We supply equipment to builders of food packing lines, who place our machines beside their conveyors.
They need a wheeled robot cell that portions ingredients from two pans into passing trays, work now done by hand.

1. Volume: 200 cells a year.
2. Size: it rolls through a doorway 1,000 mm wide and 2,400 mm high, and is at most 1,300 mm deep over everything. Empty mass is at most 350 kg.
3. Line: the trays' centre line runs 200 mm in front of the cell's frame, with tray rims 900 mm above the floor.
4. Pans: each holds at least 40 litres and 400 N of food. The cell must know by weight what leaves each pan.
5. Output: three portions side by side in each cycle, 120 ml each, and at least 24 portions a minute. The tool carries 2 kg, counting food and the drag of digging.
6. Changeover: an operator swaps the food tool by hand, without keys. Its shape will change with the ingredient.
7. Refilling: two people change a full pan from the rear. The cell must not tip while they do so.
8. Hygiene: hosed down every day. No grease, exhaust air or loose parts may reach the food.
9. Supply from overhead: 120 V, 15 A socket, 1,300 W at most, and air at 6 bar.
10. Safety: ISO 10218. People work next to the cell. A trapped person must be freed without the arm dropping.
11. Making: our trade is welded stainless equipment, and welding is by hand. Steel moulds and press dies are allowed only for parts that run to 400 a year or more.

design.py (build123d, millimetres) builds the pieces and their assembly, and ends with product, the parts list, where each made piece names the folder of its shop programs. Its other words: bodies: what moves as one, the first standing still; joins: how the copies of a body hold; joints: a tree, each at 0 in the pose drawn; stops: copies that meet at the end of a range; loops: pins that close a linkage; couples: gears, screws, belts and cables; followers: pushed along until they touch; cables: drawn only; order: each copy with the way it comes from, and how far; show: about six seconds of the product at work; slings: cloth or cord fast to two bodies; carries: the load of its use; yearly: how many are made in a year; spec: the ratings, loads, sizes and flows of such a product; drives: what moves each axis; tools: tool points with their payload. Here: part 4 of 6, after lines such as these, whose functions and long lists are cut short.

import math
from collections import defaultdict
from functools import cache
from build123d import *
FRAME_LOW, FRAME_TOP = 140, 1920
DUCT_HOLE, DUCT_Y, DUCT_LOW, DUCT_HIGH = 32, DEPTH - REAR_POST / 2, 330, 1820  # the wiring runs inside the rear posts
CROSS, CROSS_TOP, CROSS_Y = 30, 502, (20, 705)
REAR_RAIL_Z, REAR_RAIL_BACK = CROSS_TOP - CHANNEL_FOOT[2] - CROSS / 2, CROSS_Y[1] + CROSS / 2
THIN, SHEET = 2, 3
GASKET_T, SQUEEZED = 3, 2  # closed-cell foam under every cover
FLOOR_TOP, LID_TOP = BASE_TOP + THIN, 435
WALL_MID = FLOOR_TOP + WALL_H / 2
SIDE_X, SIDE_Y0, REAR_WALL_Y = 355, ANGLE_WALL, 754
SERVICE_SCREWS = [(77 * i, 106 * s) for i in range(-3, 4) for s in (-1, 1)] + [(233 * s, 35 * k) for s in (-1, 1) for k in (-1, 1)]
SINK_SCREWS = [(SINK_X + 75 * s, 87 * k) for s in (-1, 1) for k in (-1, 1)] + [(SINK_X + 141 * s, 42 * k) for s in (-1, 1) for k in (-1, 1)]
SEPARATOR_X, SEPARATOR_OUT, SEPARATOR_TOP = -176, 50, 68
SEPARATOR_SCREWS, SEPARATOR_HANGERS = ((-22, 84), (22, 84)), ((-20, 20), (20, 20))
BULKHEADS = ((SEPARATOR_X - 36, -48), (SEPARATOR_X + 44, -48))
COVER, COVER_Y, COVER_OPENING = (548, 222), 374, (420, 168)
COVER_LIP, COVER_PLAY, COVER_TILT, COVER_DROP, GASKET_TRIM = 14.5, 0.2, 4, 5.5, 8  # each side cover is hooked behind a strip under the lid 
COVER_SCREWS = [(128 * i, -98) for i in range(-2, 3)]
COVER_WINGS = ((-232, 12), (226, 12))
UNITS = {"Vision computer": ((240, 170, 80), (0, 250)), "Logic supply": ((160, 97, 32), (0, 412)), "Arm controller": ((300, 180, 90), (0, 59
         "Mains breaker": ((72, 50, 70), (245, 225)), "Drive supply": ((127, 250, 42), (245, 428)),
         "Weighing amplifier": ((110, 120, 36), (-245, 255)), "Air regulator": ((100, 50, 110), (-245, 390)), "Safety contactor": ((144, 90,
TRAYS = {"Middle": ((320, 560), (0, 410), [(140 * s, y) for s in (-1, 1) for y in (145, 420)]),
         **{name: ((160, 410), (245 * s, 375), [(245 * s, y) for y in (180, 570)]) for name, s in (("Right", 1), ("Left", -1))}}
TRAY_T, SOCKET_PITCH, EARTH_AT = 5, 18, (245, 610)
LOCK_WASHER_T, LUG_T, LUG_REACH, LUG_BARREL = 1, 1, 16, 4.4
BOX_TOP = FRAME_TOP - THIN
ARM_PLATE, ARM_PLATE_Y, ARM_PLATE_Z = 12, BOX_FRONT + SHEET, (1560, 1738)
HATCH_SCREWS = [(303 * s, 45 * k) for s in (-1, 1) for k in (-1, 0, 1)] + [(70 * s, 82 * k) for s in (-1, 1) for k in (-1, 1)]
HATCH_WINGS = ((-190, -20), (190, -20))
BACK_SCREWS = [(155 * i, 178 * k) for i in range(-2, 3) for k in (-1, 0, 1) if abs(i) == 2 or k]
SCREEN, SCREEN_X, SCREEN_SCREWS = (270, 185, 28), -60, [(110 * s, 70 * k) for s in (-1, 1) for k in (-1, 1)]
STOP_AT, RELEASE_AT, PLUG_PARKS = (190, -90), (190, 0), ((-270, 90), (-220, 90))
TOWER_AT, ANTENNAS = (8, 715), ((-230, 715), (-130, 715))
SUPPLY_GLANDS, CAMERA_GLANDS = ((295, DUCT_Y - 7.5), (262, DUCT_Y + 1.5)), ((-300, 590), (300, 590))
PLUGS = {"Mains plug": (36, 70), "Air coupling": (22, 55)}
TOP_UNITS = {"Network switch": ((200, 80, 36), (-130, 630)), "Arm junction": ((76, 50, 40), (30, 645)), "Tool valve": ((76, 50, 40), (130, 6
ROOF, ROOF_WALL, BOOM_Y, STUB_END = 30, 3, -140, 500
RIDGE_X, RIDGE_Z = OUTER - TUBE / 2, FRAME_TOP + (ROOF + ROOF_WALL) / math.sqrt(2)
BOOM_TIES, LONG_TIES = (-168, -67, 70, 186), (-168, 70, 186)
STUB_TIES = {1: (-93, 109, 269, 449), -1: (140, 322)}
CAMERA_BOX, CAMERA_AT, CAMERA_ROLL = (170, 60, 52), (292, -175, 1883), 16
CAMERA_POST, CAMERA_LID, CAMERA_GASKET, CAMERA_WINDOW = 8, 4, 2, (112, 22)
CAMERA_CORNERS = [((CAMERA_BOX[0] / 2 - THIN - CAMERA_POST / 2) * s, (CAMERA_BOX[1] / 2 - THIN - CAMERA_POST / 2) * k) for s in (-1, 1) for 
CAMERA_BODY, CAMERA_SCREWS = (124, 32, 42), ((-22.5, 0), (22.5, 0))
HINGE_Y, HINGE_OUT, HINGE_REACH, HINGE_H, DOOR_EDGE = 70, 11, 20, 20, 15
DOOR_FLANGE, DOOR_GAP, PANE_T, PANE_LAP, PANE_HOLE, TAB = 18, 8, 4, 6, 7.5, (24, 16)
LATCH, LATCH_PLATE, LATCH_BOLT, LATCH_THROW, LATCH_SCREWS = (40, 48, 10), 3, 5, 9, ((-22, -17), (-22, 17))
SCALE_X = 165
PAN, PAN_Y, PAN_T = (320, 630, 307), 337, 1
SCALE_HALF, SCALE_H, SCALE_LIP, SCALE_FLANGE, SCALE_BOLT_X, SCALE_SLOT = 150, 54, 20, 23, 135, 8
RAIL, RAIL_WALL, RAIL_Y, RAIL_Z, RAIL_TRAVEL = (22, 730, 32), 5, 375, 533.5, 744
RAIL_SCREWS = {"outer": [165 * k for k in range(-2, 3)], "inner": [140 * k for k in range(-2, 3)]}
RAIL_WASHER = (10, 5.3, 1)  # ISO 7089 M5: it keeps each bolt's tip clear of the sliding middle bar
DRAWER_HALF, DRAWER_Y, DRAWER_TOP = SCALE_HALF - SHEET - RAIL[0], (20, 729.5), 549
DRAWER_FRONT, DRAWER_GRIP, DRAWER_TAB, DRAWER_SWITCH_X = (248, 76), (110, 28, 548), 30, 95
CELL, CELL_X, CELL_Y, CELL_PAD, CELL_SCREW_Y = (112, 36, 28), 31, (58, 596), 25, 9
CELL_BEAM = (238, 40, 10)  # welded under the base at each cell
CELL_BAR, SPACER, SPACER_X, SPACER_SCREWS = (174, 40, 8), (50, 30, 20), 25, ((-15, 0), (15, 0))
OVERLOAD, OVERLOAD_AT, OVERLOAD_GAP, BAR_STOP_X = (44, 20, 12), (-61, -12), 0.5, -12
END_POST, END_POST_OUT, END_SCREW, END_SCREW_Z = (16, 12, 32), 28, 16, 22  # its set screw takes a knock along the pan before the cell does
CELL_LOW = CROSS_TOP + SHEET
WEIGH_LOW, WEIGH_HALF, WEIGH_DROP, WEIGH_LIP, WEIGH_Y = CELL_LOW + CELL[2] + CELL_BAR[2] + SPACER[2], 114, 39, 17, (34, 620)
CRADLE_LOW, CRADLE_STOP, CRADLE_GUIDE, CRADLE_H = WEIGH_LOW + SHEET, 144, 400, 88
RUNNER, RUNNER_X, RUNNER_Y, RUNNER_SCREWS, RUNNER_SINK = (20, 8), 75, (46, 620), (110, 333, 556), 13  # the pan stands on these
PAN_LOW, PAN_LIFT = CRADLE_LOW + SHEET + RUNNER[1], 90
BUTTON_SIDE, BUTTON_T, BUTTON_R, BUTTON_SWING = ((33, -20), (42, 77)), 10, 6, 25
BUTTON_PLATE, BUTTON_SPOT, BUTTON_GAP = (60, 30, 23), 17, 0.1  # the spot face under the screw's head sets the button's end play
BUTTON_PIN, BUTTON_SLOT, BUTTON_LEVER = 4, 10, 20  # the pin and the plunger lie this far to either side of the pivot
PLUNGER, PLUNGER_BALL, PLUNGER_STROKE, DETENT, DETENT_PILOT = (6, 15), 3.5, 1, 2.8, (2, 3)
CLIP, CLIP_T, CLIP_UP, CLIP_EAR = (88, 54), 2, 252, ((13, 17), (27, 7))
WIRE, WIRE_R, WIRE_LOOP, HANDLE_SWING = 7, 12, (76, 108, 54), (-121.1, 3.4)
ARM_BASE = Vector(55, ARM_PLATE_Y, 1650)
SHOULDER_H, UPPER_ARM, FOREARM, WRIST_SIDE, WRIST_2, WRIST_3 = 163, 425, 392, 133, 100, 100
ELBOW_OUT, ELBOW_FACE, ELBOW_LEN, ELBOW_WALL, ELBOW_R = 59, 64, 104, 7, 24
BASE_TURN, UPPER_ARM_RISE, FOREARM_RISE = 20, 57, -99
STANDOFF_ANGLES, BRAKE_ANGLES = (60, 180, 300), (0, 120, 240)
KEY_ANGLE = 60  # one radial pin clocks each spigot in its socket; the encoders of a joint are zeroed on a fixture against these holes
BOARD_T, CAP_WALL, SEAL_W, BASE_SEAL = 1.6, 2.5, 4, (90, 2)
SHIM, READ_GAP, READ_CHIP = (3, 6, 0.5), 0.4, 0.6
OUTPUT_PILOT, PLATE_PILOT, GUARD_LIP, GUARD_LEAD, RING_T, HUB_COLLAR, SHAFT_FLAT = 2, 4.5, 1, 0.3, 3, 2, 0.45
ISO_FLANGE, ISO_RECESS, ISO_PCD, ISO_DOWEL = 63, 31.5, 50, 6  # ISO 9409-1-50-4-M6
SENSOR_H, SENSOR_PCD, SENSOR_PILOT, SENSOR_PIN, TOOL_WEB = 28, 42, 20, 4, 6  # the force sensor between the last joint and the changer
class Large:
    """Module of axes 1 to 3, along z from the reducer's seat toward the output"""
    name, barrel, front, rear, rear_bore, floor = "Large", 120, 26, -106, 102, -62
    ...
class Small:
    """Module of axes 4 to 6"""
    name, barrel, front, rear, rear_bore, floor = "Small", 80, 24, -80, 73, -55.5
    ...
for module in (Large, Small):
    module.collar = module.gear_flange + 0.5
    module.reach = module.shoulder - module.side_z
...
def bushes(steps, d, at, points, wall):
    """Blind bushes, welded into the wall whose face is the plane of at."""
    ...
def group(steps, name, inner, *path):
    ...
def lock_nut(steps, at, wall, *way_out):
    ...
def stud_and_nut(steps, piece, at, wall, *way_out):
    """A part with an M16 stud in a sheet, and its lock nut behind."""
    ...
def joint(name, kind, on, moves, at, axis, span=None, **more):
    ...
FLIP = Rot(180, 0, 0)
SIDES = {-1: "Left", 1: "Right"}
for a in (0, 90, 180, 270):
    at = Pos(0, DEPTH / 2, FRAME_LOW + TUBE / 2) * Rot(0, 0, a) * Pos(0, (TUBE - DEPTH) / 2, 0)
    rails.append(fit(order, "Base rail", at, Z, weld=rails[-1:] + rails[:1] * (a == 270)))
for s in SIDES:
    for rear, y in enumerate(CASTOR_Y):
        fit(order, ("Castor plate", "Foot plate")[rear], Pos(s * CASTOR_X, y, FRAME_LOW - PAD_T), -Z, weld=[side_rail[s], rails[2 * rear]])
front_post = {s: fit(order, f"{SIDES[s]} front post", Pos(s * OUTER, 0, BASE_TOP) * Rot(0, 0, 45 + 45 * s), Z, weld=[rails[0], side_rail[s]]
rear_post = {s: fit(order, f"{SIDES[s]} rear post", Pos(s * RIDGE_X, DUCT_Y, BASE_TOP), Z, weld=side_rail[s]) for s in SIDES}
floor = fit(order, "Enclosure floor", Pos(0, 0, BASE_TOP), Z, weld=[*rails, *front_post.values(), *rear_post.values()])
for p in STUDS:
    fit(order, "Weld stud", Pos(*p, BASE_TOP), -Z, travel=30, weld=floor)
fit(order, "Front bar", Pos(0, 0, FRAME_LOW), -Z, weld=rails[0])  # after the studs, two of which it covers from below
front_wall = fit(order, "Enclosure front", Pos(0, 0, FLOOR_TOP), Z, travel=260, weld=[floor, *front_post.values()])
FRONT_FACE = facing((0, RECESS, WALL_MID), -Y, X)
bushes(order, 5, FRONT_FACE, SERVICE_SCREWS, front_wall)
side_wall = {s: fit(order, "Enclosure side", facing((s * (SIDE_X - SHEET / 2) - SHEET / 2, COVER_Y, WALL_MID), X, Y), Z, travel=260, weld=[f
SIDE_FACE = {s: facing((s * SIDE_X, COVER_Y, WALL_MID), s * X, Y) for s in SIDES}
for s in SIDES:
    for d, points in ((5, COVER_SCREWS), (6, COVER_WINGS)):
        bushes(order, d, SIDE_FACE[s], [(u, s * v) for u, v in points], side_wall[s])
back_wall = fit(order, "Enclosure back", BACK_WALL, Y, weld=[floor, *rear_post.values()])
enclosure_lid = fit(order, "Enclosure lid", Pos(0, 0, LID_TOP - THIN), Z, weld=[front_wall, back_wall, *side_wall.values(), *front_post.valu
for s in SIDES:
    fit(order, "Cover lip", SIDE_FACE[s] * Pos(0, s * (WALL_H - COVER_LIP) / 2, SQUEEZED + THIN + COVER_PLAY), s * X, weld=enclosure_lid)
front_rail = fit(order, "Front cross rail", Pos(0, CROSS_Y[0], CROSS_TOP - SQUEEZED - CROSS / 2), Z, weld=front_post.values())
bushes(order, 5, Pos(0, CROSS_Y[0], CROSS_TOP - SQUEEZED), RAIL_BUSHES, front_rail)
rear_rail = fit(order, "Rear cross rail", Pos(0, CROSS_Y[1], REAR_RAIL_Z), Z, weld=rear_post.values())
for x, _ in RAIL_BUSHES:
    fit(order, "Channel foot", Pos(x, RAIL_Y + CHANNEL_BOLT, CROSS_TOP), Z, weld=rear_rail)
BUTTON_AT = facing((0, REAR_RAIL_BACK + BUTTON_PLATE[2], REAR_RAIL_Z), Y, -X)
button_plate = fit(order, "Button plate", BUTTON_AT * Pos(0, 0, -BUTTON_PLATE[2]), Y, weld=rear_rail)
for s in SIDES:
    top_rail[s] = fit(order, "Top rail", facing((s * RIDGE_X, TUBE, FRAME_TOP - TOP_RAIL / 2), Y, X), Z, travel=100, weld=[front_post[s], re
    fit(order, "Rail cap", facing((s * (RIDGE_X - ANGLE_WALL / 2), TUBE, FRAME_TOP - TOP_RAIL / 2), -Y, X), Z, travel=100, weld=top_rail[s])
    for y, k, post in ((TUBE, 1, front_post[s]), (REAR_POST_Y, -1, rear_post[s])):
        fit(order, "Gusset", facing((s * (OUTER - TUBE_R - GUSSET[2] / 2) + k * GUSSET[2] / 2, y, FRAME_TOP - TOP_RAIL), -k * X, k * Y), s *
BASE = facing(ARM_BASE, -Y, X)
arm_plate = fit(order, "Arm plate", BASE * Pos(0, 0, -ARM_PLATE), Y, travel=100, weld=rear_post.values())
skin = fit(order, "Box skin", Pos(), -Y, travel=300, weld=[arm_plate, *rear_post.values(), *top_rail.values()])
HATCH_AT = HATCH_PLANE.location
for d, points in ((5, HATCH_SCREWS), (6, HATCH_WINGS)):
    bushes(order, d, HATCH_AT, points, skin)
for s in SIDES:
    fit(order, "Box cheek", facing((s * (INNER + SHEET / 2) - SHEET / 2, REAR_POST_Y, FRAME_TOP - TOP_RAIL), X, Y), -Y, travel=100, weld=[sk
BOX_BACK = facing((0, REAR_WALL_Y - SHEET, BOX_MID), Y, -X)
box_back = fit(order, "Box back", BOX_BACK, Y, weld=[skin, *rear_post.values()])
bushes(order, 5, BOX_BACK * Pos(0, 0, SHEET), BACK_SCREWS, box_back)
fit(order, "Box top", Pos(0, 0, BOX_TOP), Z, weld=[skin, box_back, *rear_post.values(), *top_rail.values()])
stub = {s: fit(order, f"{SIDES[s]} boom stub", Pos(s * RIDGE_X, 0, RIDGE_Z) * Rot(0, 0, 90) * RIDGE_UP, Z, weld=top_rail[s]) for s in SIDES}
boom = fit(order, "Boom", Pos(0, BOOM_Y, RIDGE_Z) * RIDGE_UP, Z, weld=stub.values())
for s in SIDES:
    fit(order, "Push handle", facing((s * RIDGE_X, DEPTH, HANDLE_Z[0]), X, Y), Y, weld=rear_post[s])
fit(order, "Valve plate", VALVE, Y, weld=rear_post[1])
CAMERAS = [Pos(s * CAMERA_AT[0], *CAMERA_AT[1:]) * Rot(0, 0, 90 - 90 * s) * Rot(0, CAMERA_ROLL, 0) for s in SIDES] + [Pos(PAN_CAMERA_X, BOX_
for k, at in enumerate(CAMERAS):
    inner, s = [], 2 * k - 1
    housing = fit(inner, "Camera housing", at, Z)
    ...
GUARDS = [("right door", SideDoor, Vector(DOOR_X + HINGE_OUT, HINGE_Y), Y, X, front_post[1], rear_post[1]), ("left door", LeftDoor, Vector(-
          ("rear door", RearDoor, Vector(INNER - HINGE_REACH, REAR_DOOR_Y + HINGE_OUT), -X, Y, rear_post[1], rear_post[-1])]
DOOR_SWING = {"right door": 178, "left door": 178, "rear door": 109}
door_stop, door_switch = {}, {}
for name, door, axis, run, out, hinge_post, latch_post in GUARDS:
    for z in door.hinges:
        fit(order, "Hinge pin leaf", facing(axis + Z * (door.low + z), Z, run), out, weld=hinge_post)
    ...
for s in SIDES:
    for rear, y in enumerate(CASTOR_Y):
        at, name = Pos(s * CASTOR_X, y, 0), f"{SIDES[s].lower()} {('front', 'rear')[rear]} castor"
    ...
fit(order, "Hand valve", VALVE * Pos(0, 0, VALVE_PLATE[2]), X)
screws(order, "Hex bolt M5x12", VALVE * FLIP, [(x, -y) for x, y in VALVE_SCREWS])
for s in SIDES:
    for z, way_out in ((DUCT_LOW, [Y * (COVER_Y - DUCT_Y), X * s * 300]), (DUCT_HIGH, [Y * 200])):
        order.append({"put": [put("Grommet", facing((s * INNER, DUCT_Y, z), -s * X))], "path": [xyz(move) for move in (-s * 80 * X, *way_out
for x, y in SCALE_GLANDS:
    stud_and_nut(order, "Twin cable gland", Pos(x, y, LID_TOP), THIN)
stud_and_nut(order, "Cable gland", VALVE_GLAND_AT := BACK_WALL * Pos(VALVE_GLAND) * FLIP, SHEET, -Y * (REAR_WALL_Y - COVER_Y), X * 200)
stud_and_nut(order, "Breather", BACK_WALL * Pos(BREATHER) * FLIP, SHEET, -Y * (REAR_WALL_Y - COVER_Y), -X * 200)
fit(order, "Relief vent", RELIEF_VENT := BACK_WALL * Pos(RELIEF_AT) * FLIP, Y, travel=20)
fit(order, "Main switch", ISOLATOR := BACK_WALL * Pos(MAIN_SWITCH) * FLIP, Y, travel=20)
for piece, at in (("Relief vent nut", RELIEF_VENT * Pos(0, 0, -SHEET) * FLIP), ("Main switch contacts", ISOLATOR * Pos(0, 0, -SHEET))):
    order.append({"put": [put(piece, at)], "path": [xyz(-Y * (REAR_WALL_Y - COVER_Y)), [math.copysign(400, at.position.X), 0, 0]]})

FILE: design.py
for piece, z in (("Lock washer", 0), ("Earth lug", LOCK_WASHER_T), ("Self-locking nut", LOCK_WASHER_T + LUG_T)):
    order.append({"put": [put(piece, Pos(*EARTH_AT, FLOOR_TOP + z))], "path": [[0, 0, 100], [0, -200, 0], [300, 0, 0]]})
for tray, (_, (x, _), studs) in TRAYS.items():
    inner, way_out = [], X * math.copysign(400, x) if x else -Y * 750
    fit(inner, f"{tray} tray", Pos(0, 0, FLOOR_TOP), Z)
    for piece, (size, at) in units_on(tray).items():
        fit(inner, piece, Pos(*at, FLOOR_TOP + TRAY_T), Z)
        screws(inner, "Sunk screw M5x12", Pos(0, 0, FLOOR_TOP) * FLIP, [(u, -v) for u, v in unit_screws(size, at)])
    group(order, f"{tray.lower()} tray", inner, Z * 40, way_out)
    order.append({"put": [put("Self-locking nut", Pos(*p, FLOOR_TOP + TRAY_T)) for p in studs], "path": [xyz(Z * 60), xyz(way_out)]})
DRAWER_SWITCH = {s: facing((s * SCALE_X + DRAWER_SWITCH_X, REAR_RAIL_BACK, REAR_RAIL_Z), Y, X) for s in SIDES}
for at in (*door_switch.values(), *DRAWER_SWITCH.values()):
    fit(order, "Door switch", at, way(at), travel=20)
ON_GASKET, service, separator = Pos(0, 0, SQUEEZED), [], []
SERVICE_FACE = FRONT_FACE * ON_GASKET * Pos(0, 0, SHEET)
fit(order, "Service gasket", FRONT_FACE, -Y, travel=150, glue=front_wall)
service_plate = fit(service, "Service plate", FRONT_FACE * ON_GASKET, -Y)
for d, points in ((4, SINK_SCREWS), (5, SEPARATOR_HOLES)):
    bushes(service, d, SERVICE_FACE, points, service_plate)
for p in BULKHEADS:
    stud_and_nut(service, "Tube bulkhead", SERVICE_FACE * Pos(p), SHEET)
group(order, "service plate", service, -Y * 150)
screws(order, "Hex bolt M5x8", SERVICE_FACE, SERVICE_SCREWS)
fit(order, "Access gasket", SERVICE_FACE, -Y, travel=100, glue=service_plate)
fit(order, "Access plate", SERVICE_FACE * ON_GASKET, -Y, travel=100)
screws(order, "Button screw M4x6", SERVICE_FACE * ON_GASKET * Pos(0, 0, THIN), SINK_SCREWS)
SEPARATOR = Pos(point(SERVICE_FACE, (SEPARATOR_X, 0, SEPARATOR_OUT)))
fit(separator, "Water separator", SEPARATOR, Z)
fit(separator, "Separator drain", SEPARATOR, -Z)
for s in SIDES:
    fit(separator, "Separator elbow", SEPARATOR * Rot(0, 0, 90 - 90 * s) * Pos(33, 0, 54), s * X)
fit(separator, "Separator bracket", SEPARATOR, Z)
screws(separator, "Hex bolt M5x10", SEPARATOR * Pos(0, 0, SEPARATOR_TOP + SHEET), SEPARATOR_HANGERS)
group(order, "separator", separator, -Y * 150)
screws(order, "Hex bolt M5x8", SERVICE_FACE * Pos(0, 0, SQUEEZED + SHEET), SEPARATOR_HOLES)
for s in SIDES:
    gasket_at, cover_at = (facing((s * (SIDE_X + middle) - t / 2, COVER_Y, WALL_MID), X, Y) for middle, t in ((GASKET_T / 2, GASKET_T), (SQUEEZED + THIN / 2, THIN)))
    fit(order, "Side gasket", gasket_at, s * X, glue=side_wall[s])
    order.append({"put": [put("Side cover", cover_at)], "turn": {"at": [s * (SIDE_X + SQUEEZED + THIN), COVER_Y, LID_TOP - THIN - COVER_LIP], "axis": [0, -s, 0], "angle": COVER_TILT},
                  "path": [way(Rot(0, -s * COVER_TILT, 0), -COVER_DROP * Z), xyz(s * 80 * X)]})
    face = SIDE_FACE[s] * Pos(0, 0, SQUEEZED + THIN)
    screws(order, "Hex bolt M5x8", face, [(u, s * v) for u, v in COVER_SCREWS])
    screws(order, "Wing screw", face, [(u, s * v) for u, v in COVER_WINGS])

# ---- Upper box, fitted out through its back
ROOF_FACE = Pos(0, 0, FRAME_TOP)
step(order, [put("Signal tower", ROOF_FACE * Pos(TOWER_AT)), *(put("Tower lens", ROOF_FACE * Pos(*TOWER_AT, z)) for z in TOWER_LENSES)], Z, 30)
lock_nut(order, ROOF_FACE * Pos(TOWER_AT), THIN, -Z * 40, Y * 200)
for piece, spots in (("Antenna", ANTENNAS), ("Cable gland", SUPPLY_GLANDS + CAMERA_GLANDS)):
    for x, y in spots:
        stud_and_nut(order, piece, ROOF_FACE * Pos(x, y), THIN, Vector(-x / 5, 0, -40), Y * 250)
stud_and_nut(order, "Cable gland", facing(PAN_CAMERA_GLAND, -Y), SHEET, Y * 20, Z * 60, Y * 100)
for piece, (size, (x, y)) in TOP_UNITS.items():
    order.append({"put": [put(piece, Pos(x, y, BOX_TOP) * FLIP)], "path": [[0, 0, -40], [0, 250, 0]]})
    screws(order, "Sealing bolt M5x8", ROOF_FACE, unit_screws(size, (x, y), -1))
for piece, spots, lift in (("Hatch gasket", [(0, 0)], 0), ("Hatch", [(0, 0)], SQUEEZED), ("Hex bolt M5x8", HATCH_SCREWS, SQUEEZED + THIN), ("Wing screw", HATCH_WINGS, SQUEEZED + THIN)):
    order.append({"put": [put(piece, HATCH_AT * Pos(*p, lift)) for p in spots], "path": [way(HATCH_AT, 250 * Z), [0, -700, 0]]})
joins.append(["Hatch gasket-1", skin, "glue"])

# ---- Cameras and ties
for k, at in enumerate(CAMERAS):
    mouth = at * facing((-CAMERA_BOX[0] / 2, 0, -CAMERA_BOX[2] / 2), -X, Y)
    order.append({"put": [put("Cable gland", mouth)], "path": [way(mouth, 12 * Z), [0, -80, 0], [0, -700 * (k == 2), -150]]})
    lock_nut(order, mouth, THIN, way(at, -200 * Z), -Y * 900)
    fit(order, "Depth camera", at * Pos(0, 0, -THIN), way(at, -Z), travel=60)
    screws(order, "Sealing bolt M4x8", at, CAMERA_SCREWS, travel=10)
    lid_top, inner = at * Pos(0, 0, -CAMERA_BOX[2] - 0.8 * CAMERA_GASKET), []
    lid = fit(inner, "Camera lid", lid_top * Pos(0, 0, -CAMERA_LID), Z)
    fit(inner, "Camera window", lid_top, way(at), glue=lid)
    fit(inner, "Camera gasket", lid_top, way(at))
    group(order, f"camera lid {k + 1}", inner, way(at, -30 * Z))
    screws(order, "Dome bolt M4x12", lid_top * Pos(0, 0, -CAMERA_LID) * FLIP, CAMERA_CORNERS)
for piece, at, on_angle in [*(("Long cable tie" if x in LONG_TIES else "Cable tie", facing((x, BOOM_Y, RIDGE_Z), X, Y), boom) for x in BOOM_TIES),
                            *(("Cable tie", facing((s * RIDGE_X, y, RIDGE_Z), -Y, X), stub[s]) for s in SIDES for y in STUB_TIES[s])]:
    order.append({"put": [cable_tie := put(piece, at)], "in_place": "tied"})
    joins.append([cable_tie, on_angle, "tie"])

# ---- Arm: the links' directions, and the places of each module and of its output
OUT = -Y
SIDEWAYS, RAISED = (v.rotate(Axis((0, 0, 0), OUT), BASE_TURN) for v in (-X, Z))
UPPER, FORE = (OUT * math.cos(math.radians(a)) + RAISED * math.sin(math.radians(a)) for a in (UPPER_ARM_RISE, FOREARM_RISE))
SHOULDER_AT = ARM_BASE + OUT * SHOULDER_H
UPPER_ROOT = SHOULDER_AT + SIDEWAYS * (Large.side_face + Large.reach)
UPPER_END = UPPER_ROOT + UPPER * UPPER_ARM
FORE_ROOT = UPPER_END - SIDEWAYS * (Large.reach + ELBOW_OUT)
FORE_END = FORE_ROOT + FORE * FOREARM
WRIST_AT = FORE_END + SIDEWAYS * (WRIST_SIDE - FOREARM_SIDE)
HAND_AT = WRIST_AT + OUT * WRIST_2
TOOL = Pos(HAND_AT - Z * WRIST_3)
# name, module, its middle, way of its output, of its socket and of the output's x; body of the housing and of the output; range, speed
AXES = [("base", Large, SHOULDER_AT, -OUT, SIDEWAYS, X, "shoulder", "frame", 360, 210), ("shoulder", Large, UPPER_ROOT, -SIDEWAYS, UPPER, OUT, "upper arm", "shoulder", 360, 210),
        ("elbow", Large, UPPER_END, -SIDEWAYS, -UPPER, FORE, "upper arm", "forearm", 165, 210), ("wrist 1", Small, FORE_END, SIDEWAYS, -FORE, -OUT, "forearm", "wrist", 360, 360),
        ("wrist 2", Small, WRIST_AT, OUT, -SIDEWAYS, Z, "wrist", "hand", 360, 360), ("wrist 3", Small, HAND_AT, -Z, -OUT, X, "hand", "tool", 360, 360)]
LINKS = ["frame", "shoulder", "upper arm", "forearm", "wrist", "hand", "tool"]
DRAWN = [BASE_TURN, UPPER_ARM_RISE, FOREARM_RISE - UPPER_ARM_RISE, -FOREARM_RISE, -BASE_TURN, 0]
MODULES = [facing(at - z * j.side_z, z, x) for _, j, at, z, x, *_ in AXES]
OUTPUTS = [facing(at - z * j.side_z, z, x) for _, j, at, z, _, x, *_ in AXES]
housings, flanges = [], []


def build_joint(k):
    """The steps that put one module together, but for its cap. Behind the rotor only the cap's gasket is glued, so brake, bearings and seal can be changed."""
    name, j, _, z, _, _, case, out, span, speed = AXES[k]
    m, o, rotor_body, steps, n = MODULES[k], OUTPUTS[k], f"{name} rotor", [], j.name
    back = lambda depth: m * Pos(0, 0, depth) * FLIP
    housings.append(fit(steps, f"{n} joint housing", m, z, case))
    clocked = m * Rot(0, 0, 180 / j.gear_n)
    reducer = [put(f"{n} reducer housing", clocked, case), put(f"{n} reducer output", o, out), put(f"{n} wave generator", m, rotor_body)]
    step(steps, reducer, z)
    screws(steps, f"Cap screw M{j.gear_screw}x{j.gear_len}", clocked * Pos(0, 0, j.gear_t), polar(j.gear_pcd, spaced(j.gear_n)), case)
    fit(steps, f"{n} joint seal", m * Pos(0, 0, j.front), z, case, 20, press=housings[-1])
    stator, coils, rotor = put(f"{n} stator", m, case), put(f"{n} windings", m, case), put(f"{n} rotor", m, rotor_body)
    shaft = fit(steps, f"{n} rotor shaft", m, -z, rotor_body, 100)
    screws(steps, "Cap screw M3x8", back(j.in_z - 4), polar(j.in_pcd, spaced(6)), rotor_body, 100)
    step(steps, [stator, coils, rotor], -z, 100)
    races = [put(f"{n} bearing {which} ring", m * Pos(0, 0, j.race_z), body) for which, body in (("outer", case), ("inner", rotor_body))]
    step(steps, races, -z, 70)
    fit(steps, f"{n} bearing plate", m, -z, case, 70)
    posts = polar(j.standoff_pcd, STANDOFF_ANGLES)
    screws(steps, f"Standoff M{j.small_screw}x{j.standoffs[0]}", back(j.plate_back), posts, case, 60)
    brake = [put(f"{n} brake", m, case), put(f"{n} brake disc", m, rotor_body)]
    step(steps, brake, -z, 60)
    screws(steps, f"Cap screw M{j.small_screw}x{j.brake_len}", back(j.plate_back - j.brake_h), polar(j.brake_pcd, BRAKE_ANGLES), case, 60)
    flange_steps = []
    flanges.append(fit(flange_steps, "Wrist neck flange" if name == "wrist 1" else f"{n} output flange", o, z, out))
    guard = fit(flange_steps, f"{n} guard tube", o * Pos(0, 0, j.pocket_floor - GUARD_LIP) * FLIP, -z, out, 20, press=flanges[-1])
    group(steps, f"{name} flange", flange_steps, z * 150)
    screws(steps, f"Cap screw M{j.gear_screw}x{j.out_len}", o * Pos(0, 0, j.pocket_floor), polar(j.out_pcd, spaced(j.gear_n)), out, 60)
    hub_steps = []
    hub = fit(hub_steps, f"{n} encoder hub", o, z, out, press=guard)
    tail = [put(f"{n} tail bearing {which} ring", o * Pos(0, 0, j.tail_z), body) for which, body in (("outer", rotor_body), ("inner", out))]
    step(hub_steps, tail, z, 20)
    fit(hub_steps, f"{n} output encoder ring", o * Pos(0, 0, j.shaft_end), -z, out, 20, press=hub)
    group(steps, f"{name} encoder hub", hub_steps, -z * 50)
    fit(steps, f"{n} motor encoder ring", m * Pos(0, 0, j.shaft_end), -z, rotor_body, 40, press=shaft)
    screws(steps, "Shim ring", back(j.reader_z + SHIM[2]), posts, case)
    fit(steps, f"{n} encoder reader", back(j.reader_z), -z, case, 40)
    screws(steps, "Shim ring", back(j.reader_z - BOARD_T), posts, case)
    screws(steps, f"Standoff M{j.small_screw}x{j.standoffs[1]}", back(j.reader_z - BOARD_T - SHIM[2]), posts, case)
    fit(steps, f"{n} driver board", back(j.board_z), -z, case, 40)
    screws(steps, f"Standoff M{j.small_screw}x{j.standoffs[2]}", back(j.board_z - BOARD_T), posts, case)
    fit(steps, f"{n} cap gasket", back(j.rear), -z, case, 40, glue=housings[-1])
    joins.extend([[stator, housings[-1], "glue"], [rotor, shaft, "glue"], [races[1], shaft, "press"], [tail[1], hub, "press"]])
    axis = z if out == LINKS[k + 1] else -z
    axis, drawn = (-axis, DRAWN[k]) if name == "elbow" else (axis, DRAWN[k])
    joint(name, "hinge", LINKS[k], LINKS[k + 1], m.position, axis, (-span - drawn, span - drawn))
    joint(rotor_body, "hinge", case, rotor_body, m.position, axis)
    couples.append({"follows": rotor_body, "drive": name, "ratio": -100 if case == LINKS[k] else 100, "between": [reducer[2], reducer[1]], "unit": True})
    drives.append({"joint": name, "by": [stator, rotor], "rated": 67 if j is Large else 7.8, "peak": 150 if j is Large else 28, "speed": speed, "brake": True})
    return steps


def close_joint(steps, k):
    """The cap goes on when both leads are plugged into the board."""
    _, j, _, z, _, _, case, *_ = AXES[k]
    fit(steps, f"{j.name} cap", MODULES[k] * Pos(0, 0, j.rear - SQUEEZED) * FLIP, -z, case, 25)
    screws(steps, "Button screw M3x6" if j is Large else "Cap screw M2.5x6", MODULES[k] * Pos(0, 0, j.cap_z - CAP_WALL) * FLIP, polar(j.standoff_pcd, STANDOFF_ANGLES), case, 10)


def socket_screws(steps, j, face, body, wall):
    """The pin and six countersunk screws round the socket whose face looks along z of that place. Spigot and screws go in wet with flange sealant."""
    key = face * radial(j.socket_out, -j.radial_in, [KEY_ANGLE])[0]
    fit(steps, f"Pull dowel {j.key}x{j.radial_len}", key * Pos(0, 0, -j.radial_len), way(key), body, 14, press=wall)
    for place in radial(j.socket_out, -j.radial_in):
        screws(steps, f"Sunk screw M{j.radial}x{j.radial_len}", face * place, [(0, 0)], body, 14)


def side_of(k):
    return MODULES[k] * side_plane(AXES[k][1].side_face, AXES[k][1].side_z).location


ELBOW = facing(FORE_ROOT + SIDEWAYS * ELBOW_OUT, -SIDEWAYS, FORE)
arm, forearm = [], []
arm_base = fit(arm, "Arm base", BASE, OUT)
fit(arm, "Base seal", BASE * Pos(0, 0, 0.375 * BASE_SEAL[1]), -OUT, travel=20)
group(arm, "base joint", build_joint(0), OUT * 40)
socket_screws(arm, Large, BASE * Pos(0, 0, BASE_H), "frame", arm_base)
group(arm, "shoulder joint", build_joint(1), SIDEWAYS * 40)
socket_screws(arm, Large, side_of(0), "shoulder", housings[0])
fit(arm, "Upper arm tube", facing(UPPER_ROOT + UPPER * Large.side_face, UPPER, SIDEWAYS), UPPER, "upper arm", 40)
socket_screws(arm, Large, side_of(1), "upper arm", housings[1])
group(arm, "elbow joint", build_joint(2), UPPER * 40)
socket_screws(arm, Large, side_of(2), "upper arm", housings[2])
for k in (0, 1):
    close_joint(arm, k)
elbow = fit(forearm, "Elbow", ELBOW, -SIDEWAYS, "forearm")
fit(forearm, "Forearm tube", facing(FORE_ROOT + FORE * ELBOW_FACE, FORE, SIDEWAYS), FORE, "forearm", 40)
socket_screws(forearm, Small, ELBOW * side_plane(ELBOW_FACE, ELBOW_OUT).location, "forearm", elbow)
for k, come_from in ((3, FORE), (4, SIDEWAYS), (5, OUT)):
    group(forearm, f"{AXES[k][0]} joint", build_joint(k), come_from * 40)
    socket_screws(forearm, Small, side_of(k), AXES[k][6], housings[k])
TOOL_FLANGE, sensing = OUTPUTS[5] * Pos(0, 0, Small.shoulder), []
SENSOR, WEB = TOOL_FLANGE * Pos(0, 0, TOOL_FLANGE_H), TOOL_FLANGE * Pos(0, 0, TOOL_FLANGE_H - TOOL_WEB)
tool_flange = fit(sensing, "Tool flange", TOOL_FLANGE, -Z, "tool")
fit(sensing, "Dowel 4x10", WEB * Pos(SENSOR_PCD / 2, 0), -Z, "tool", 20, press=tool_flange)
force_sensor = fit(sensing, "Force sensor", SENSOR, -Z, "tool", 20)
screws(sensing, "Cap screw M5x16", WEB * FLIP, SENSOR_SCREWS, "tool")
group(forearm, "force sensor", sensing, -Z * 40)
socket_screws(forearm, Small, TOOL_FLANGE * FLIP, "tool", tool_flange)
for k in (3, 4, 5):
    close_joint(forearm, k)
group(arm, "forearm", forearm, -SIDEWAYS * 20, OUT * 400)
socket_screws(arm, Large, ELBOW * FLIP, "forearm", elbow)
close_joint(arm, 2)
step(order, dowels := [put("Dowel 8x20", BASE * Pos(*p, -10)) for p in BASE_DOWELS], OUT, 30)
joins.extend([pin, arm_plate, "press"] for pin in dowels)
group(order, "arm", arm, OUT * 80, -Z * 350, OUT * 1000)
screws(order, "Cap screw M8x25", BASE * Pos(0, 0, -ARM_PLATE) * FLIP, BASE_BOLTS)

# ---- Sleeve: its own axes lie at the shoulder's middle, z the way the elbow is raised. In them: its two ends, the bulges that have axes of their own, and each section's bulges
SLEEVE = facing(SHOULDER_AT, RAISED, -SIDEWAYS)
SLEEVE_BASE, SLEEVE_TOOL = SLEEVE.inverse() * BASE, SLEEVE.inverse() * TOOL
BAGS = {bag: SLEEVE.inverse() * at for bag, at in ((ShoulderBag, facing(ARM_BASE, OUT, -SIDEWAYS)), (ElbowBag, facing(UPPER_END - SIDEWAYS * Large.reach, -FORE, -SIDEWAYS)), (TailBag, facing(WRIST_AT, OUT, X)),
                                                   *((bag, Pos(HAND_AT) * Rot(0, 0, WRIST_BAG_TURN)) for bag in (WristBag, SagBag)))}
SECTIONS = {"Wrist": [(WristBag,), (ForearmBag, None, WRIST_SEAM), (SagBag,), (TailBag,)], "Forearm": [(ForearmBag, WRIST_SEAM, ELBOW_SEAM)],
            "Elbow": [(ElbowBag,), (UpperBag, ELBOW_SEAM), (ForearmBag, ELBOW_SEAM)], "Upper arm": [(UpperBag, SHOULDER_SEAM, ELBOW_SEAM)], "Shoulder": [(ShoulderBag,), (UpperBag, None, SHOULDER_SEAM)]}
TUCKS = {"Shoulder": (SHOULDER_SEAM, -1, {UpperBag: UPPER_TUCKS[0]}), "Elbow": (ELBOW_SEAM, 1, {UpperBag: UPPER_TUCKS[1], ForearmBag: FOREARM_TUCKS[0]}),
         "Forearm": (ELBOW_SEAM, -1, {ForearmBag: FOREARM_TUCKS[1]})}
COLLARS = {name: (Plane(SLEEVE).to_local_coords(root), Vector(way(SLEEVE.inverse(), along)), j.tube) for name, root, along, j in (("Upper arm", UPPER_ROOT, UPPER, Large), ("Forearm", FORE_ROOT, FORE, Small))}
collars = {name: put(f"{name} sleeve collar", SLEEVE, name.lower()) for name in COLLARS}
sections = {name: put(f"{name} sleeve", SLEEVE, body) for name, body in zip(SECTIONS, ("wrist", "forearm", "upper arm", "upper arm", "shoulder"))}
CUFFS = {"Tool": (TOOL * Pos(0, 0, TOOL_SPOUT[1] + CUFF / 2) * Rot(0, 0, 90), "tool", force_sensor), "Base": (facing(ARM_BASE + OUT * (BASE_SPOUT[0] - CUFF / 2), OUT, Z), "frame", arm_base)}
cuffs, clamps = ([put(f"{end} {piece}", at, body) for end, (at, body, _) in CUFFS.items()] for piece in ("cuff", "band clamp"))
bag_pieces = [cuffs[0], *sections.values(), cuffs[1]]
order.extend({"put": [name], "in_place": "opened"} for name in collars.values())
order.extend({"put": [name], "in_place": "threaded"} for name in bag_pieces)  # they are welded aside, and the bag is pulled on over the arm from its tip
order.extend({"put": [name], "in_place": "tied"} for name in clamps)
joins.extend([*pair, "weld"] for pair in zip(bag_pieces, bag_pieces[1:]))
joins.extend([collars[name], other, "press"] for name in COLLARS for other in (f"{name} tube-1", sections[name]))
for cuff, clamp, (_, _, seat) in zip(cuffs, clamps, CUFFS.values()):
    joins.extend([[cuff, seat, "press"], [clamp, cuff, "clamp"]])

# ---- Utensil
fit(order, "Dowel 6x14", TOOL * Pos(ISO_PCD / 2, 0, -7.5), -Z, "tool", 20, press=force_sensor)
changer_steps = []
changer = fit(changer_steps, "Changer", TOOL, -Z, "tool")
fit(changer_steps, "Dowel 8x28", TOOL * Pos(*HUB_PIN_AT, HUB_LOW + 0.5), -Z, "tool", 30, press=changer)
group(order, "changer", changer_steps, -Z * 30)
fit(order, "Air plug", TOOL, -Z, "tool", 30)
fit(order, "Vent plug", TOOL * Pos(VENT_X, 0), -Z, "tool", 30)
screws(order, "Cap screw M6x14", TOOL * Pos(0, 0, -CHANGER_FLOOR) * FLIP, ISO_SCREWS, "tool")
utensil = []
fit(utensil, "Carrier", TOOL, Z, "tool")
fit(utensil, "Utensil hub", TOOL, Z, "tool")
fit(utensil, "Air socket", TOOL, Z, "tool", 30)
fit(utensil, "Vent socket", TOOL * Pos(VENT_X, 0), Z, "tool", 30)
screws(utensil, "Cap screw M5x12", TOOL * Pos(0, 0, HUB_FLOOR), HUB_SCREWS, "tool")

for k, x in enumerate(SCOOPS_X, 1):
    at, slide, front, rear = TOOL * Pos(x, 0, 0), f"scoop {k}", f"front half {k}", f"rear half {k}"
    barrel, cylinder = at * facing((0, BARREL_Y, CYLINDER_Z), Y, X), []
    step(cylinder, pair := [put("Cylinder barrel", barrel, "tool"), put("Piston rod", barrel, slide)], Y)
    fit(cylinder, "Nose nut", barrel * Pos(0, 0, -NOSE_OUT), -Y, "tool", 150)
    group(utensil, f"cylinder {k}", cylinder, Y * 150)
    step(utensil, [put("Air elbow" if x else "Air cross", at * Pos(0, BARREL_Y + z, CYLINDER_Z + PORT_SEAT) * Rot(0, 0, 180 * (x > 0)), "tool") for z in PORTS], Z, 30)
    fit(utensil, "Rod wiper", at * facing((0, CARRIER_FRONT, CYLINDER_Z), -Y, X), -Y, "tool", 100)
    guide = []
    guide_block = fit(guide, "Guide block", at, -Z, "tool")
    for y, end in zip(GUIDE_ENDS, (-Y, Y)):
        fit(guide, "Guide bush", at * facing((GUIDE_X, y, GUIDE_Z), end), end, "tool", 20, press=guide_block)
    group(utensil, f"guide {k}", guide, -Z * 30)
    screws(utensil, "Cap screw M4x25", at * Pos(0, 0, BLOCK_LOW + 5) * FLIP, [(u, -v) for u, v in GUIDE_SCREWS], "tool")
    inner = []
    slide_block = fit(inner, "Slide block", at, -Y, slide)
    fit(inner, "Guide shaft", at * facing((GUIDE_X, GUIDE_ENDS[1], GUIDE_Z), -Y), Y, slide, 40, glue=slide_block)
    group(utensil, f"slide {k}", inner, -Y * 100)
    screws(utensil, "Button screw M6x25", at * facing((0, BLOCK_FRONT, CYLINDER_Z), -Y), [(0, 0)], slide, 50)
    inner, crown, halves = [], at * Pos(0, SCOOP_Y, SCOOP_Z), []
    for a, half_body in ((0, rear), (180, front)):
        halves.append(fit(inner, "Scoop half", crown * Rot(0, 0, a), way(Rot(0, 0, a), Y), half_body, 30))
    fit(inner, "Knurled pin", crown * facing((SCOOP_W / 2, 0, 0), -X), X, front, 60, press=halves[1])
    for a, body, half_body, half in ((0, "tool", rear, halves[0]), (180, slide, front, halves[1])):
        side, finger = at * Pos(0, SCOOP_Y, 0) * Rot(0, 0, a), []
        pin = side * Pos(0, FINGER_PIN[0], SCOOP_Z + FINGER_PIN[1])
        foot = fit(finger, "Finger foot", side * Pos(0, NUT_OUT, FINGER_TOP), Z, body)
        fit(finger, "Finger", pin * Rot(-FINGER_LEAN, 0, 0), -Z, body, 20, weld=foot)
        group(inner, f"{half_body} finger", finger, Z * 50)
        fit(inner, "Knurled pin", facing(pin.position + X * SCOOP_W / 2, -X), X, half_body, 60, press=half)
        fit(utensil, "Stud", side * Pos(0, NUT_OUT, BLOCK_LOW + FOOT_GROOVE + 9), -Z, body, 20)
    group(utensil, f"scoop {k}", inner, -Z * 30)
    step(utensil, [put("Coupling nut", at * Pos(0, SCOOP_Y + s * NUT_OUT, FINGER_TOP) * FLIP, body) for s, body in ((1, "tool"), (-1, slide))], -Z, 10.5)
    joint(slide, "slide", "tool", slide, point(barrel), Y, (0, STROKE))
    joint(rear, "hinge", "tool", rear, point(crown, (0, *FINGER_PIN)), X, (-33, 0))
    joint(front, "hinge", rear, front, point(crown), X, (0, 66))
    loops.append({"between": [front, slide], "at": point(crown, (0, -FINGER_PIN[0], FINGER_PIN[1])), "axis": [1, 0, 0]})
    drives.append({"joint": slide, "by": pair, "rated": 55, "peak": 62, "speed": 150})  # 2 bar on 412 mm2, less 20 N of spring
group(order, "utensil", utensil, -Z * 30, -Y * 500)
for v in LOCK_WAYS:
    screws(order, "Thumb screw", TOOL * facing(Vector(v) * LOCK_HEAD + Z * LOCK_Z, v), [(0, 0)], "tool", 20)

# ---- Operator's panel
fit(order, "Back gasket", BOX_BACK * Pos(0, 0, SHEET), Y, glue=box_back)
BACK_AT, panel = BOX_BACK * Pos(0, 0, SHEET) * ON_GASKET, []
BACK_FACE = BACK_AT * Pos(0, 0, THIN)
fit(panel, "Back cover", BACK_AT, Y)
fit(panel, "Touchscreen", BACK_FACE * Pos(SCREEN_X, 0), Y)
screws(panel, "Hex bolt M5x8", BACK_AT * Pos(SCREEN_X, 0) * FLIP, SCREEN_SCREWS)
fit(panel, "Stop button", BACK_FACE * Pos(STOP_AT), Y)
fit(panel, "Stop contacts", BACK_AT * Pos(STOP_AT), -Y)
fit(panel, "Release button", BACK_FACE * Pos(RELEASE_AT), Y)
fit(panel, "Release contacts", BACK_AT * Pos(RELEASE_AT), -Y)
for piece, p in zip(PLUGS, PLUG_PARKS):
    stud_and_nut(panel, piece, BACK_FACE * Pos(p), THIN)
group(order, "operator panel", panel, Y * 100)
screws(order, "Hex bolt M5x8", BACK_FACE, BACK_SCREWS)

# ---- Scales and pans
DRAWERS = {s: [f"{SIDES[s].lower()} {part}" for part in ("rail 1", "rail 2", "drawer")] for s in SIDES}
RAIL_FIXING = (("Washer M5", 0), ("Hex bolt M5x8", RAIL_WASHER[2]))
for s in SIDES:
    at, name, (*middles, drawer), scale, deck, pan_steps = Pos(s * SCALE_X, 0, 0), f"{SIDES[s].lower()} pan", DRAWERS[s], [], [], []
    tracks = [at * Pos(0, RAIL_Y, 0) * Rot(0, 0, a) for a in (0, 180)]
    unlocked = {"turn button": -s * BUTTON_SWING}
    for middle, track in zip(middles, tracks):
        inner, rail = [], track * Pos(DRAWER_HALF + RAIL[0] / 2, 0, RAIL_Z)
        fit(inner, "Drawer channel", track, Z)
        step(inner, [put(f"Rail {which} member", rail, body) for which, body in (("outer", "frame"), ("middle", middle), ("inner", drawer))], way(track, -X))
        for piece, out in RAIL_FIXING:
            screws(inner, piece, track * facing((SCALE_HALF + out, 0, RAIL_Z), X, Y), [(y, 0) for y in RAIL_SCREWS["outer"]])
        group(order, middle, inner, Z * 30, -Y * 800)
        joint(middle, "slide", "frame", middle, rail.position, Y, (0, RAIL_TRAVEL / 2), after=unlocked)
        for end in (-1, 1):
            order.append({"put": [put("Hex bolt M5x8", track * Pos(SCALE_BOLT_X, end * CHANNEL_BOLT, CELL_LOW))], "path": [[0, 0, 8.5], way(track, Y * 150 * end)]})
    scale_base, bar_low = fit(scale, "Scale base", at, Z, drawer), CELL_LOW + CELL[2]
    drawer_front = fit(scale, "Drawer front", at * facing((0, DRAWER_Y[1] + SHEET, 0), -Y, X), Y, drawer, weld=scale_base)
    fit(scale, "Door tag", DRAWER_SWITCH[s] * Pos(0, 0, DRAWER_Y[1] - REAR_RAIL_BACK) * FLIP, -Y, drawer, 20, glue=drawer_front)
    for y, end in zip(CELL_Y, (-1, 1)):
        stop, post, set_screw = at * Pos(OVERLOAD_AT[0], y + OVERLOAD_AT[1], CELL_LOW), at * Pos(cell_screws(1)[0][0], y, CELL_LOW), []
        fit(scale, "Cell beam", at * Pos(0, y, CROSS_TOP - CELL_BEAM[2]), -Z, drawer, weld=scale_base)
        fit(scale, "End post", post * Pos(0, end * END_POST_OUT), Z, drawer, weld=scale_base)
        fit(scale, "Overload stop", stop, Z, drawer, weld=scale_base)
        fit(set_screw, "Hex bolt M5x20", stop * Pos(0, 0, CELL[2] - OVERLOAD_GAP - 3.5), Z, drawer)
        fit(set_screw, "Nut", stop * Pos(0, 0, OVERLOAD[2]), -Z, drawer, 20)
        group(scale, f"{name} overload screw {y}", set_screw, Z * 70)
        fit(scale, "Load cell", at * Pos(CELL_X, y, CELL_LOW), Z, drawer)
        screws(scale, "Set screw M5x16", post * facing((0, end * (CELL[1] / 2 + OVERLOAD_GAP + END_SCREW), END_SCREW_Z), end * Y), [(0, 0)], drawer)
        fit(scale, "Cell bar", at * Pos(0, y, bar_low), Z, drawer)
        screws(scale, "Hex bolt M5x10", at * Pos(0, y, bar_low + CELL_BAR[2] + OVERLOAD_GAP), [(BAR_STOP_X, 0)], drawer)  # a second overload stop, over the cell's fixed end
        fit(scale, "Cell spacer", at * Pos(SPACER_X, y, WEIGH_LOW - SPACER[2]), Z, drawer)
    screws(scale, "Hex bolt M6x25", at * Pos(0, 0, CROSS_TOP - CELL_BEAM[2]) * FLIP, [(x, -y) for x, y in cell_screws(-1)], drawer)
    screws(scale, "Hex bolt M6x20", at * Pos(0, 0, bar_low + CELL_BAR[2]), cell_screws(1), drawer)
    group(order, f"{name} scale", scale, Z * 80, -Y * 800)
    for track in tracks:
        for piece, out in RAIL_FIXING:
            screws(order, piece, track * facing((DRAWER_HALF - SHEET - out, 0, RAIL_Z), -X, Y), [(y, 0) for y in RAIL_SCREWS["inner"]], drawer, 12, [Z * 100, -Y * 800])
    fit(deck, "Weigh plate", at, Z, drawer)
    fit(deck, "Cradle", at, Z, drawer)
    step(deck, runners := [put("Runner", at * Pos(k * RUNNER_X, 0, CRADLE_LOW + SHEET), drawer) for k in SIDES], Z)
    screws(deck, "Sunk screw M5x25", at * Pos(0, 0, PAN_LOW - (RUNNER_SINK - 2.24 * 5) / 2), RUNNER_BOLTS, drawer)
    screws(deck, "Self-locking nut", at * Pos(0, 0, WEIGH_LOW) * FLIP, [(x, -y) for x, y in RUNNER_BOLTS], drawer)
    group(order, f"{name} deck", deck, Z * 60, -Y * 800)
    screws(order, "Hex bolt M6x35", at * Pos(0, 0, CRADLE_LOW + SHEET), spacer_screws(), drawer, 130, [-Y * 800])
    pan_at = at * Pos(0, PAN_Y, PAN_LOW)
    pan = fit(pan_steps, "Pan", pan_at, Z, name)
    for a, end_name in ((0, "front"), (180, "rear")):
        wall = pan_at * Rot(0, 0, a) * Pos(0, pan_front(CLIP_UP), CLIP_UP) * Rot(90 + PAN_DRAFT, 0, 0)
        eye, handle = wall * Pos(0, 0, CLIP_ROOM / 2), f"{name} {end_name} handle"
        wire = fit(pan_steps, "Drop handle", eye * Rot(-PAN_DRAFT, 0, 0), way(wall), handle, 30)
        clip = fit(pan_steps, "Handle clip", wall, way(wall), name, 30, weld=pan)
        joint(handle, "hinge", name, handle, point(eye), way(eye, X), HANDLE_SWING, slack=True)
        stops.append({"joint": handle, "at": HANDLE_SWING[0], "between": [wire, clip]})
    group(order, name, pan_steps, Z * PAN_LIFT, -Y * 800)
    joint(drawer, "slide", middle, drawer, rail.position, Y, (0, RAIL_TRAVEL / 2), after={**unlocked, **dict.fromkeys(middles, RAIL_TRAVEL / 2)})
    joint(name, "slide", drawer, name, pan_at.position, Z, (0, PAN_LIFT), after={**unlocked, **dict.fromkeys(DRAWERS[s], RAIL_TRAVEL / 2)}, comes_out=True, lifts_off=True)
    stops.append({"joint": name, "at": 0, "between": [pan, runners[0]]})
stop_pin = fit(order, "Dowel 4x10", BUTTON_AT * Pos(BUTTON_LEVER, 0, -5), Y, press=button_plate)
button = fit(order, "Turn button", BUTTON_AT * Pos(0, 0, BUTTON_GAP), Y, "turn button", 150)
screws(order, "Shoulder screw", BUTTON_AT, [(0, 0)], travel=150)
DETENT_AT, BALL_SEAT = BUTTON_AT * Pos(-BUTTON_LEVER, 0), PLUNGER_BALL / math.sqrt(2) - DETENT / 2
BALL_FREE = BUTTON_GAP + PLUNGER_BALL / 2 - PLUNGER_STROKE - BALL_SEAT
plunger = [put("Plunger body", DETENT_AT * Pos(0, 0, BUTTON_GAP) * FLIP, "turn button"), put("Plunger ball", DETENT_AT * Pos(0, 0, BALL_SEAT), "plunger ball")]
step(order, plunger, Y, 30)
joint("turn button", "hinge", "frame", "turn button", BUTTON_AT.position, Y, (-BUTTON_SWING, BUTTON_SWING), holds_by=[plunger[1], button_plate])
joint("plunger ball", "slide", "turn button", "plunger ball", DETENT_AT.position, Y, (round(BALL_FREE, 3), round(BALL_FREE + PLUNGER_STROKE, 3)))
stops.extend({"joint": "turn button", "at": s * BUTTON_SWING, "between": [button, stop_pin]} for s in SIDES)

# ---- Doors
for name, door, axis, run, out, _, _ in GUARDS:
    hand, inner = door.hand, []
    hinge_edge = axis + run * DOOR_EDGE - out * HINGE_OUT + Z * door.low
    at = facing(hinge_edge + run * door.wide * (hand < 0), out, run * hand)
    leaf = fit(inner, f"{door.name} door frame", at, out, name)
    for z in door.hinges:
        fit(inner, f"{SIDES[hand]} hinge eye leaf", facing(axis + Z * (door.low + z), Z, run), out, name, weld=leaf)
    fit(inner, "Door tag", door_switch[name] * Pos(0, 0, DOOR_GAP) * FLIP, run, name, glue=leaf)
    fit(inner, f"{door.pane} pane", at, out, name)
    screws(inner, "Sealing bolt M5x12", at * Pos(0, 0, PANE_T), [p for p, _ in door_tabs(door)], name)
    screws(inner, "Dome nut M5", at * Pos(0, 0, -SHEET) * FLIP, [(u, -v) for (u, v), _ in door_tabs(door)], name)
    latch_at = facing(hinge_edge + run * door.wide + Z * door.latch, out, run)
    latch = [put("Latch body", latch_at, name), put("Latch bolt", latch_at, f"{name} bolt")]
    group(order, name, inner, Z * 18, out * 100)
    order[-1]["turn"] = {"at": xyz(axis), "axis": xyz(run.cross(out)), "angle": 90}  # hung on its pins while open
    order.append({"put": latch, "path": [xyz(-run * 7), xyz(out * 50)]})
    screws(order, "Button screw M4x10", latch_at * Pos(0, 0, LATCH_PLATE), LATCH_SCREWS, name)
    order.append({"put": [put("Dome nut M4", latch_at * Pos(*p, -SHEET) * FLIP, name) for p in LATCH_SCREWS], "path": [xyz(-out * 60), xyz(-Y * 900)]})
    joint(f"{name} bolt", "slide", name, f"{name} bolt", latch_at.position, -run, (0, LATCH_THROW), holds_by=latch)
    joint(name, "hinge", "frame", name, axis + Z * (door.low + door.hinges[0]), run.cross(out), (0, DOOR_SWING[name]), after={f"{name} bolt": LATCH_THROW})
    stops.append({"joint": name, "at": 0, "between": [leaf, door_stop[name]]})


# ================================================================ Cables and air lines
def cable(d, finish, *corners, r=0):
    """A run through corners, each a point of the frame or (body, point), bent to three diameters or to r."""
    corners = [c if isinstance(c[0], str) else ("frame", c) for c in corners]
    spots = [Vector(p) for _, p in corners]
    legs = [b - a for a, b in zip(spots, spots[1:])]
    wish = [0, *(max(r, 3.1 * d) * math.tan(math.radians(a.get_angle(b)) / 2) for a, b in zip(legs, legs[1:])), 0]
    share = [min(1, 0.99 * leg.length / max(a + b, 1)) for leg, a, b in zip(legs, wish, wish[1:])]
    through = []
    for k, leg in enumerate(legs):
        for end, sign in ((k, 1), (k + 1, -1)):
            back = wish[end] * min(share[max(end - 1, 0):end + 1])
            through.append([corners[end][0], xyz(spots[end] + leg.normalized() * sign * back), xyz(leg.normalized())])
    cables.append({"d": d, "finish": finish, "through": through})


def on(body, at, *points):
    return [(body, point(at, p)) for p in points]


def from_socket(name, k, d, level):
    """Out of a unit's socket, and up or down to the level at which that cable runs."""
    size = {**UNITS, **TOP_UNITS}[name][0]
    x, y, z = point(places[name][0], ((k - (sockets(size) - 1) / 2) * SOCKET_PITCH, 4 - size[1] / 2, size[2] / 2))
    out = y + way(places[name][0], -Y)[1] * (3.2 * d + 4)
    return [(x, y, z), (x, out, z), (x, out, level)]


def down_post(side, lane, high=70, low=70, drop=0):
    """In at the top of a rear post and out at its foot; drop lays it under the other cables."""
    x, y = side * (RIDGE_X + 8 - drop), DUCT_Y + lane
    return [(x - side * high, y, DUCT_HIGH - drop), (x, y, DUCT_HIGH - drop), (x, y, DUCT_LOW - drop), (x - side * low, y, DUCT_LOW - drop)]


def board_plug(k, name):
    return on(AXES[k][6], MODULES[k] * Pos(0, 0, AXES[k][1].board_z) * FLIP, AXES[k][1].plugs[name])


def shaft_way(k, s):
    """Where the harness (s = -1) or the air tube (s = 1) turns between board and cap, at the end of the hollow shaft."""
    j = AXES[k][1]
    return on(AXES[k][6], MODULES[k], (0, s * j.lane, j.cap_z + 3 if s > 0 else j.board_z - j.plugs["centre"][2]))


def socket_way(k, s):
    """From there round the board's edge and past the motor, into the housing's socket."""
    j = AXES[k][1]
    first = (j.duct_x, j.lane, j.cap_z + 3) if s > 0 else (j.notch + 7, -j.plugs["edge"][1], j.board_z - j.plugs["edge"][2])
    duct = [(j.duct_x, j.lane * s, j.plate_back - 2), (j.duct_x, j.lane * s, j.side_z - j.well / 2)] if j is Small else []
    return on(AXES[k][6], MODULES[k], first, *duct, (j.turn_x, s * j.lane, j.side_z))


def in_elbow(s):
    return [("forearm", xyz(FORE_ROOT + FORE.cross(SIDEWAYS) * s * Large.lane))]


BLACK, GREEN, GREY, AIR = "black rubber", "#3c8a34 plastic", "grey plastic", "#3070d0 plastic"

# Through the arm: the lines twist in the guard tubes, and lie still where they pass the deburred ducts of housings and hub
BEHIND_ARM = ARM_PLATE_Y + 39
cable(Large.harness, BLACK, *from_socket("Arm controller", 0, Large.harness, DUCT_LOW), *down_post(-1, 2, 250, 160)[::-1], *from_socket("Arm junction", 0, Large.harness, DUCT_HIGH)[::-1])
cable(Large.harness, BLACK, *from_socket("Arm junction", 1, Large.harness, 1800), (-10, BEHIND_ARM, 1760), (-10, BEHIND_ARM, ARM_BASE.Z - 3), (ARM_BASE.X, BEHIND_ARM, ARM_BASE.Z - 3), *shaft_way(0, -1), *board_plug(0, "centre"))
for k, between in enumerate(([], [], in_elbow(-1), [], [])):
    leaves = board_plug(k, "edge") + socket_way(k, -1) if k < 2 else board_plug(k, "centre") + shaft_way(k, -1)
    arrives = shaft_way(1, -1) + board_plug(1, "centre") if k == 0 else socket_way(k + 1, -1)[::-1] + board_plug(k + 1, "edge")
    cable(AXES[k + 1][1].harness, BLACK, *leaves, *between, *arrives)

SENSOR_Z = Small.shoulder + TOOL_FLANGE_H
sensor_lead = on("tool", MODULES[5], (0, -Small.lane, Small.pocket_floor), (0, -5.2, SENSOR_Z - 12), (0, -5.2, SENSOR_Z + 3))
cable(2.5, GREY, *board_plug(5, "centre signal"), *on("hand", MODULES[5], (0, -Small.lane, Small.board_z - 6)), *sensor_lead)  # the force sensor ends the bus, with its 120 ohm resistor
air_way = []
for k in range(6):
    air_way += (shaft_way(k, 1) + socket_way(k, 1))[::1 if k < 2 else -1] + in_elbow(1) * (k == 2)
NOSE_PORT, TAIL_PORT = (BARREL_Y + z for z in PORTS)
cable(4, AIR, *from_socket("Tool valve", 0, 4, 1800), (ARM_BASE.X, BEHIND_ARM, 1760), (ARM_BASE.X, BEHIND_ARM, ARM_BASE.Z + 3), *air_way,
      *on("tool", MODULES[5], (0, Small.lane, Small.pocket_floor), (0, 0, SENSOR_Z - 8)), *on("tool", TOOL, (0, 0, CHANGER_PILOT - 5)))
cable(4, AIR, *on("tool", TOOL, (0, 8, AIR_Z), (0, NOSE_PORT - BANJO_TUBE, AIR_Z)))
cable(4, AIR, *on("tool", TOOL, (VENT_X, 8, AIR_Z), (VENT_X, NOSE_PORT + 12, AIR_Z), (0, TAIL_PORT - 18, AIR_Z), (0, TAIL_PORT - BANJO_TUBE, AIR_Z)))
for x, y in ((x, y) for x in SCOOPS_X[:2] for y in (NOSE_PORT, TAIL_PORT)):
    cable(4, AIR, *on("tool", TOOL, (x + BANJO_TUBE, y, BRANCH_Z), (x + SCOOP_PITCH - BANJO_TUBE, y, BRANCH_Z)))
for k, (_, j, _, _, _, _, case, *_) in enumerate(AXES):
    (motor_x, motor_y, motor_z), (_, _, encoder_z), (_, brake_y, brake_z) = (j.plugs[name] for name in ("motor", "encoder", "brake"))
    reader_plug, brake_mid, rim = j.reader_z - BOARD_T - 1.5, j.plate_back - j.brake_h / 2, math.sqrt(j.brake ** 2 / 4 - brake_y ** 2)
    for phase in (-1, 0, 1):
        pin_y, lead_y, lead_z = j.motor_pitch * phase - motor_y, 7 + phase * (j.lead + 0.1), j.board_z - motor_z
        cable(j.lead, "red plastic", *on(case, MODULES[k], (motor_x, pin_y, lead_z), (j.notch + 4, pin_y, lead_z), (j.notch + 1.3, lead_y, j.plate_back - 2), (j.notch + 1.3, lead_y, j.stack_top - j.stack - j.winding)))
    cable(1, GREY, *board_plug(k, "encoder"), *on(case, MODULES[k], (j.notch + 2.6, 0, j.board_z - encoder_z), (j.notch + 2.6, 0, reader_plug), (j.notch - 1, 0, reader_plug)))
    cable(1.2, "yellow plastic", *board_plug(k, "brake"), *on(case, MODULES[k], (j.notch + 3, -brake_y, j.board_z - brake_z), (j.notch + 3, -brake_y, brake_mid), (rim, -brake_y, brake_mid)))

# Mains and air come in on top, stowed here on the back cover, and go down the right rear post
(mains_x, mains_y), (air_x, air_y) = SUPPLY_GLANDS
mains_plug, air_plug = (point(BACK_FACE, (*p, size[1])) for p, size in zip(PLUG_PARKS, PLUGS.values()))
LOOP_Y, LOOP_Z = 930, 2045
switch_in, switch_out = point(ISOLATOR, (0, -18, -35)), point(ISOLATOR, (0, 0, -SHEET - 38))
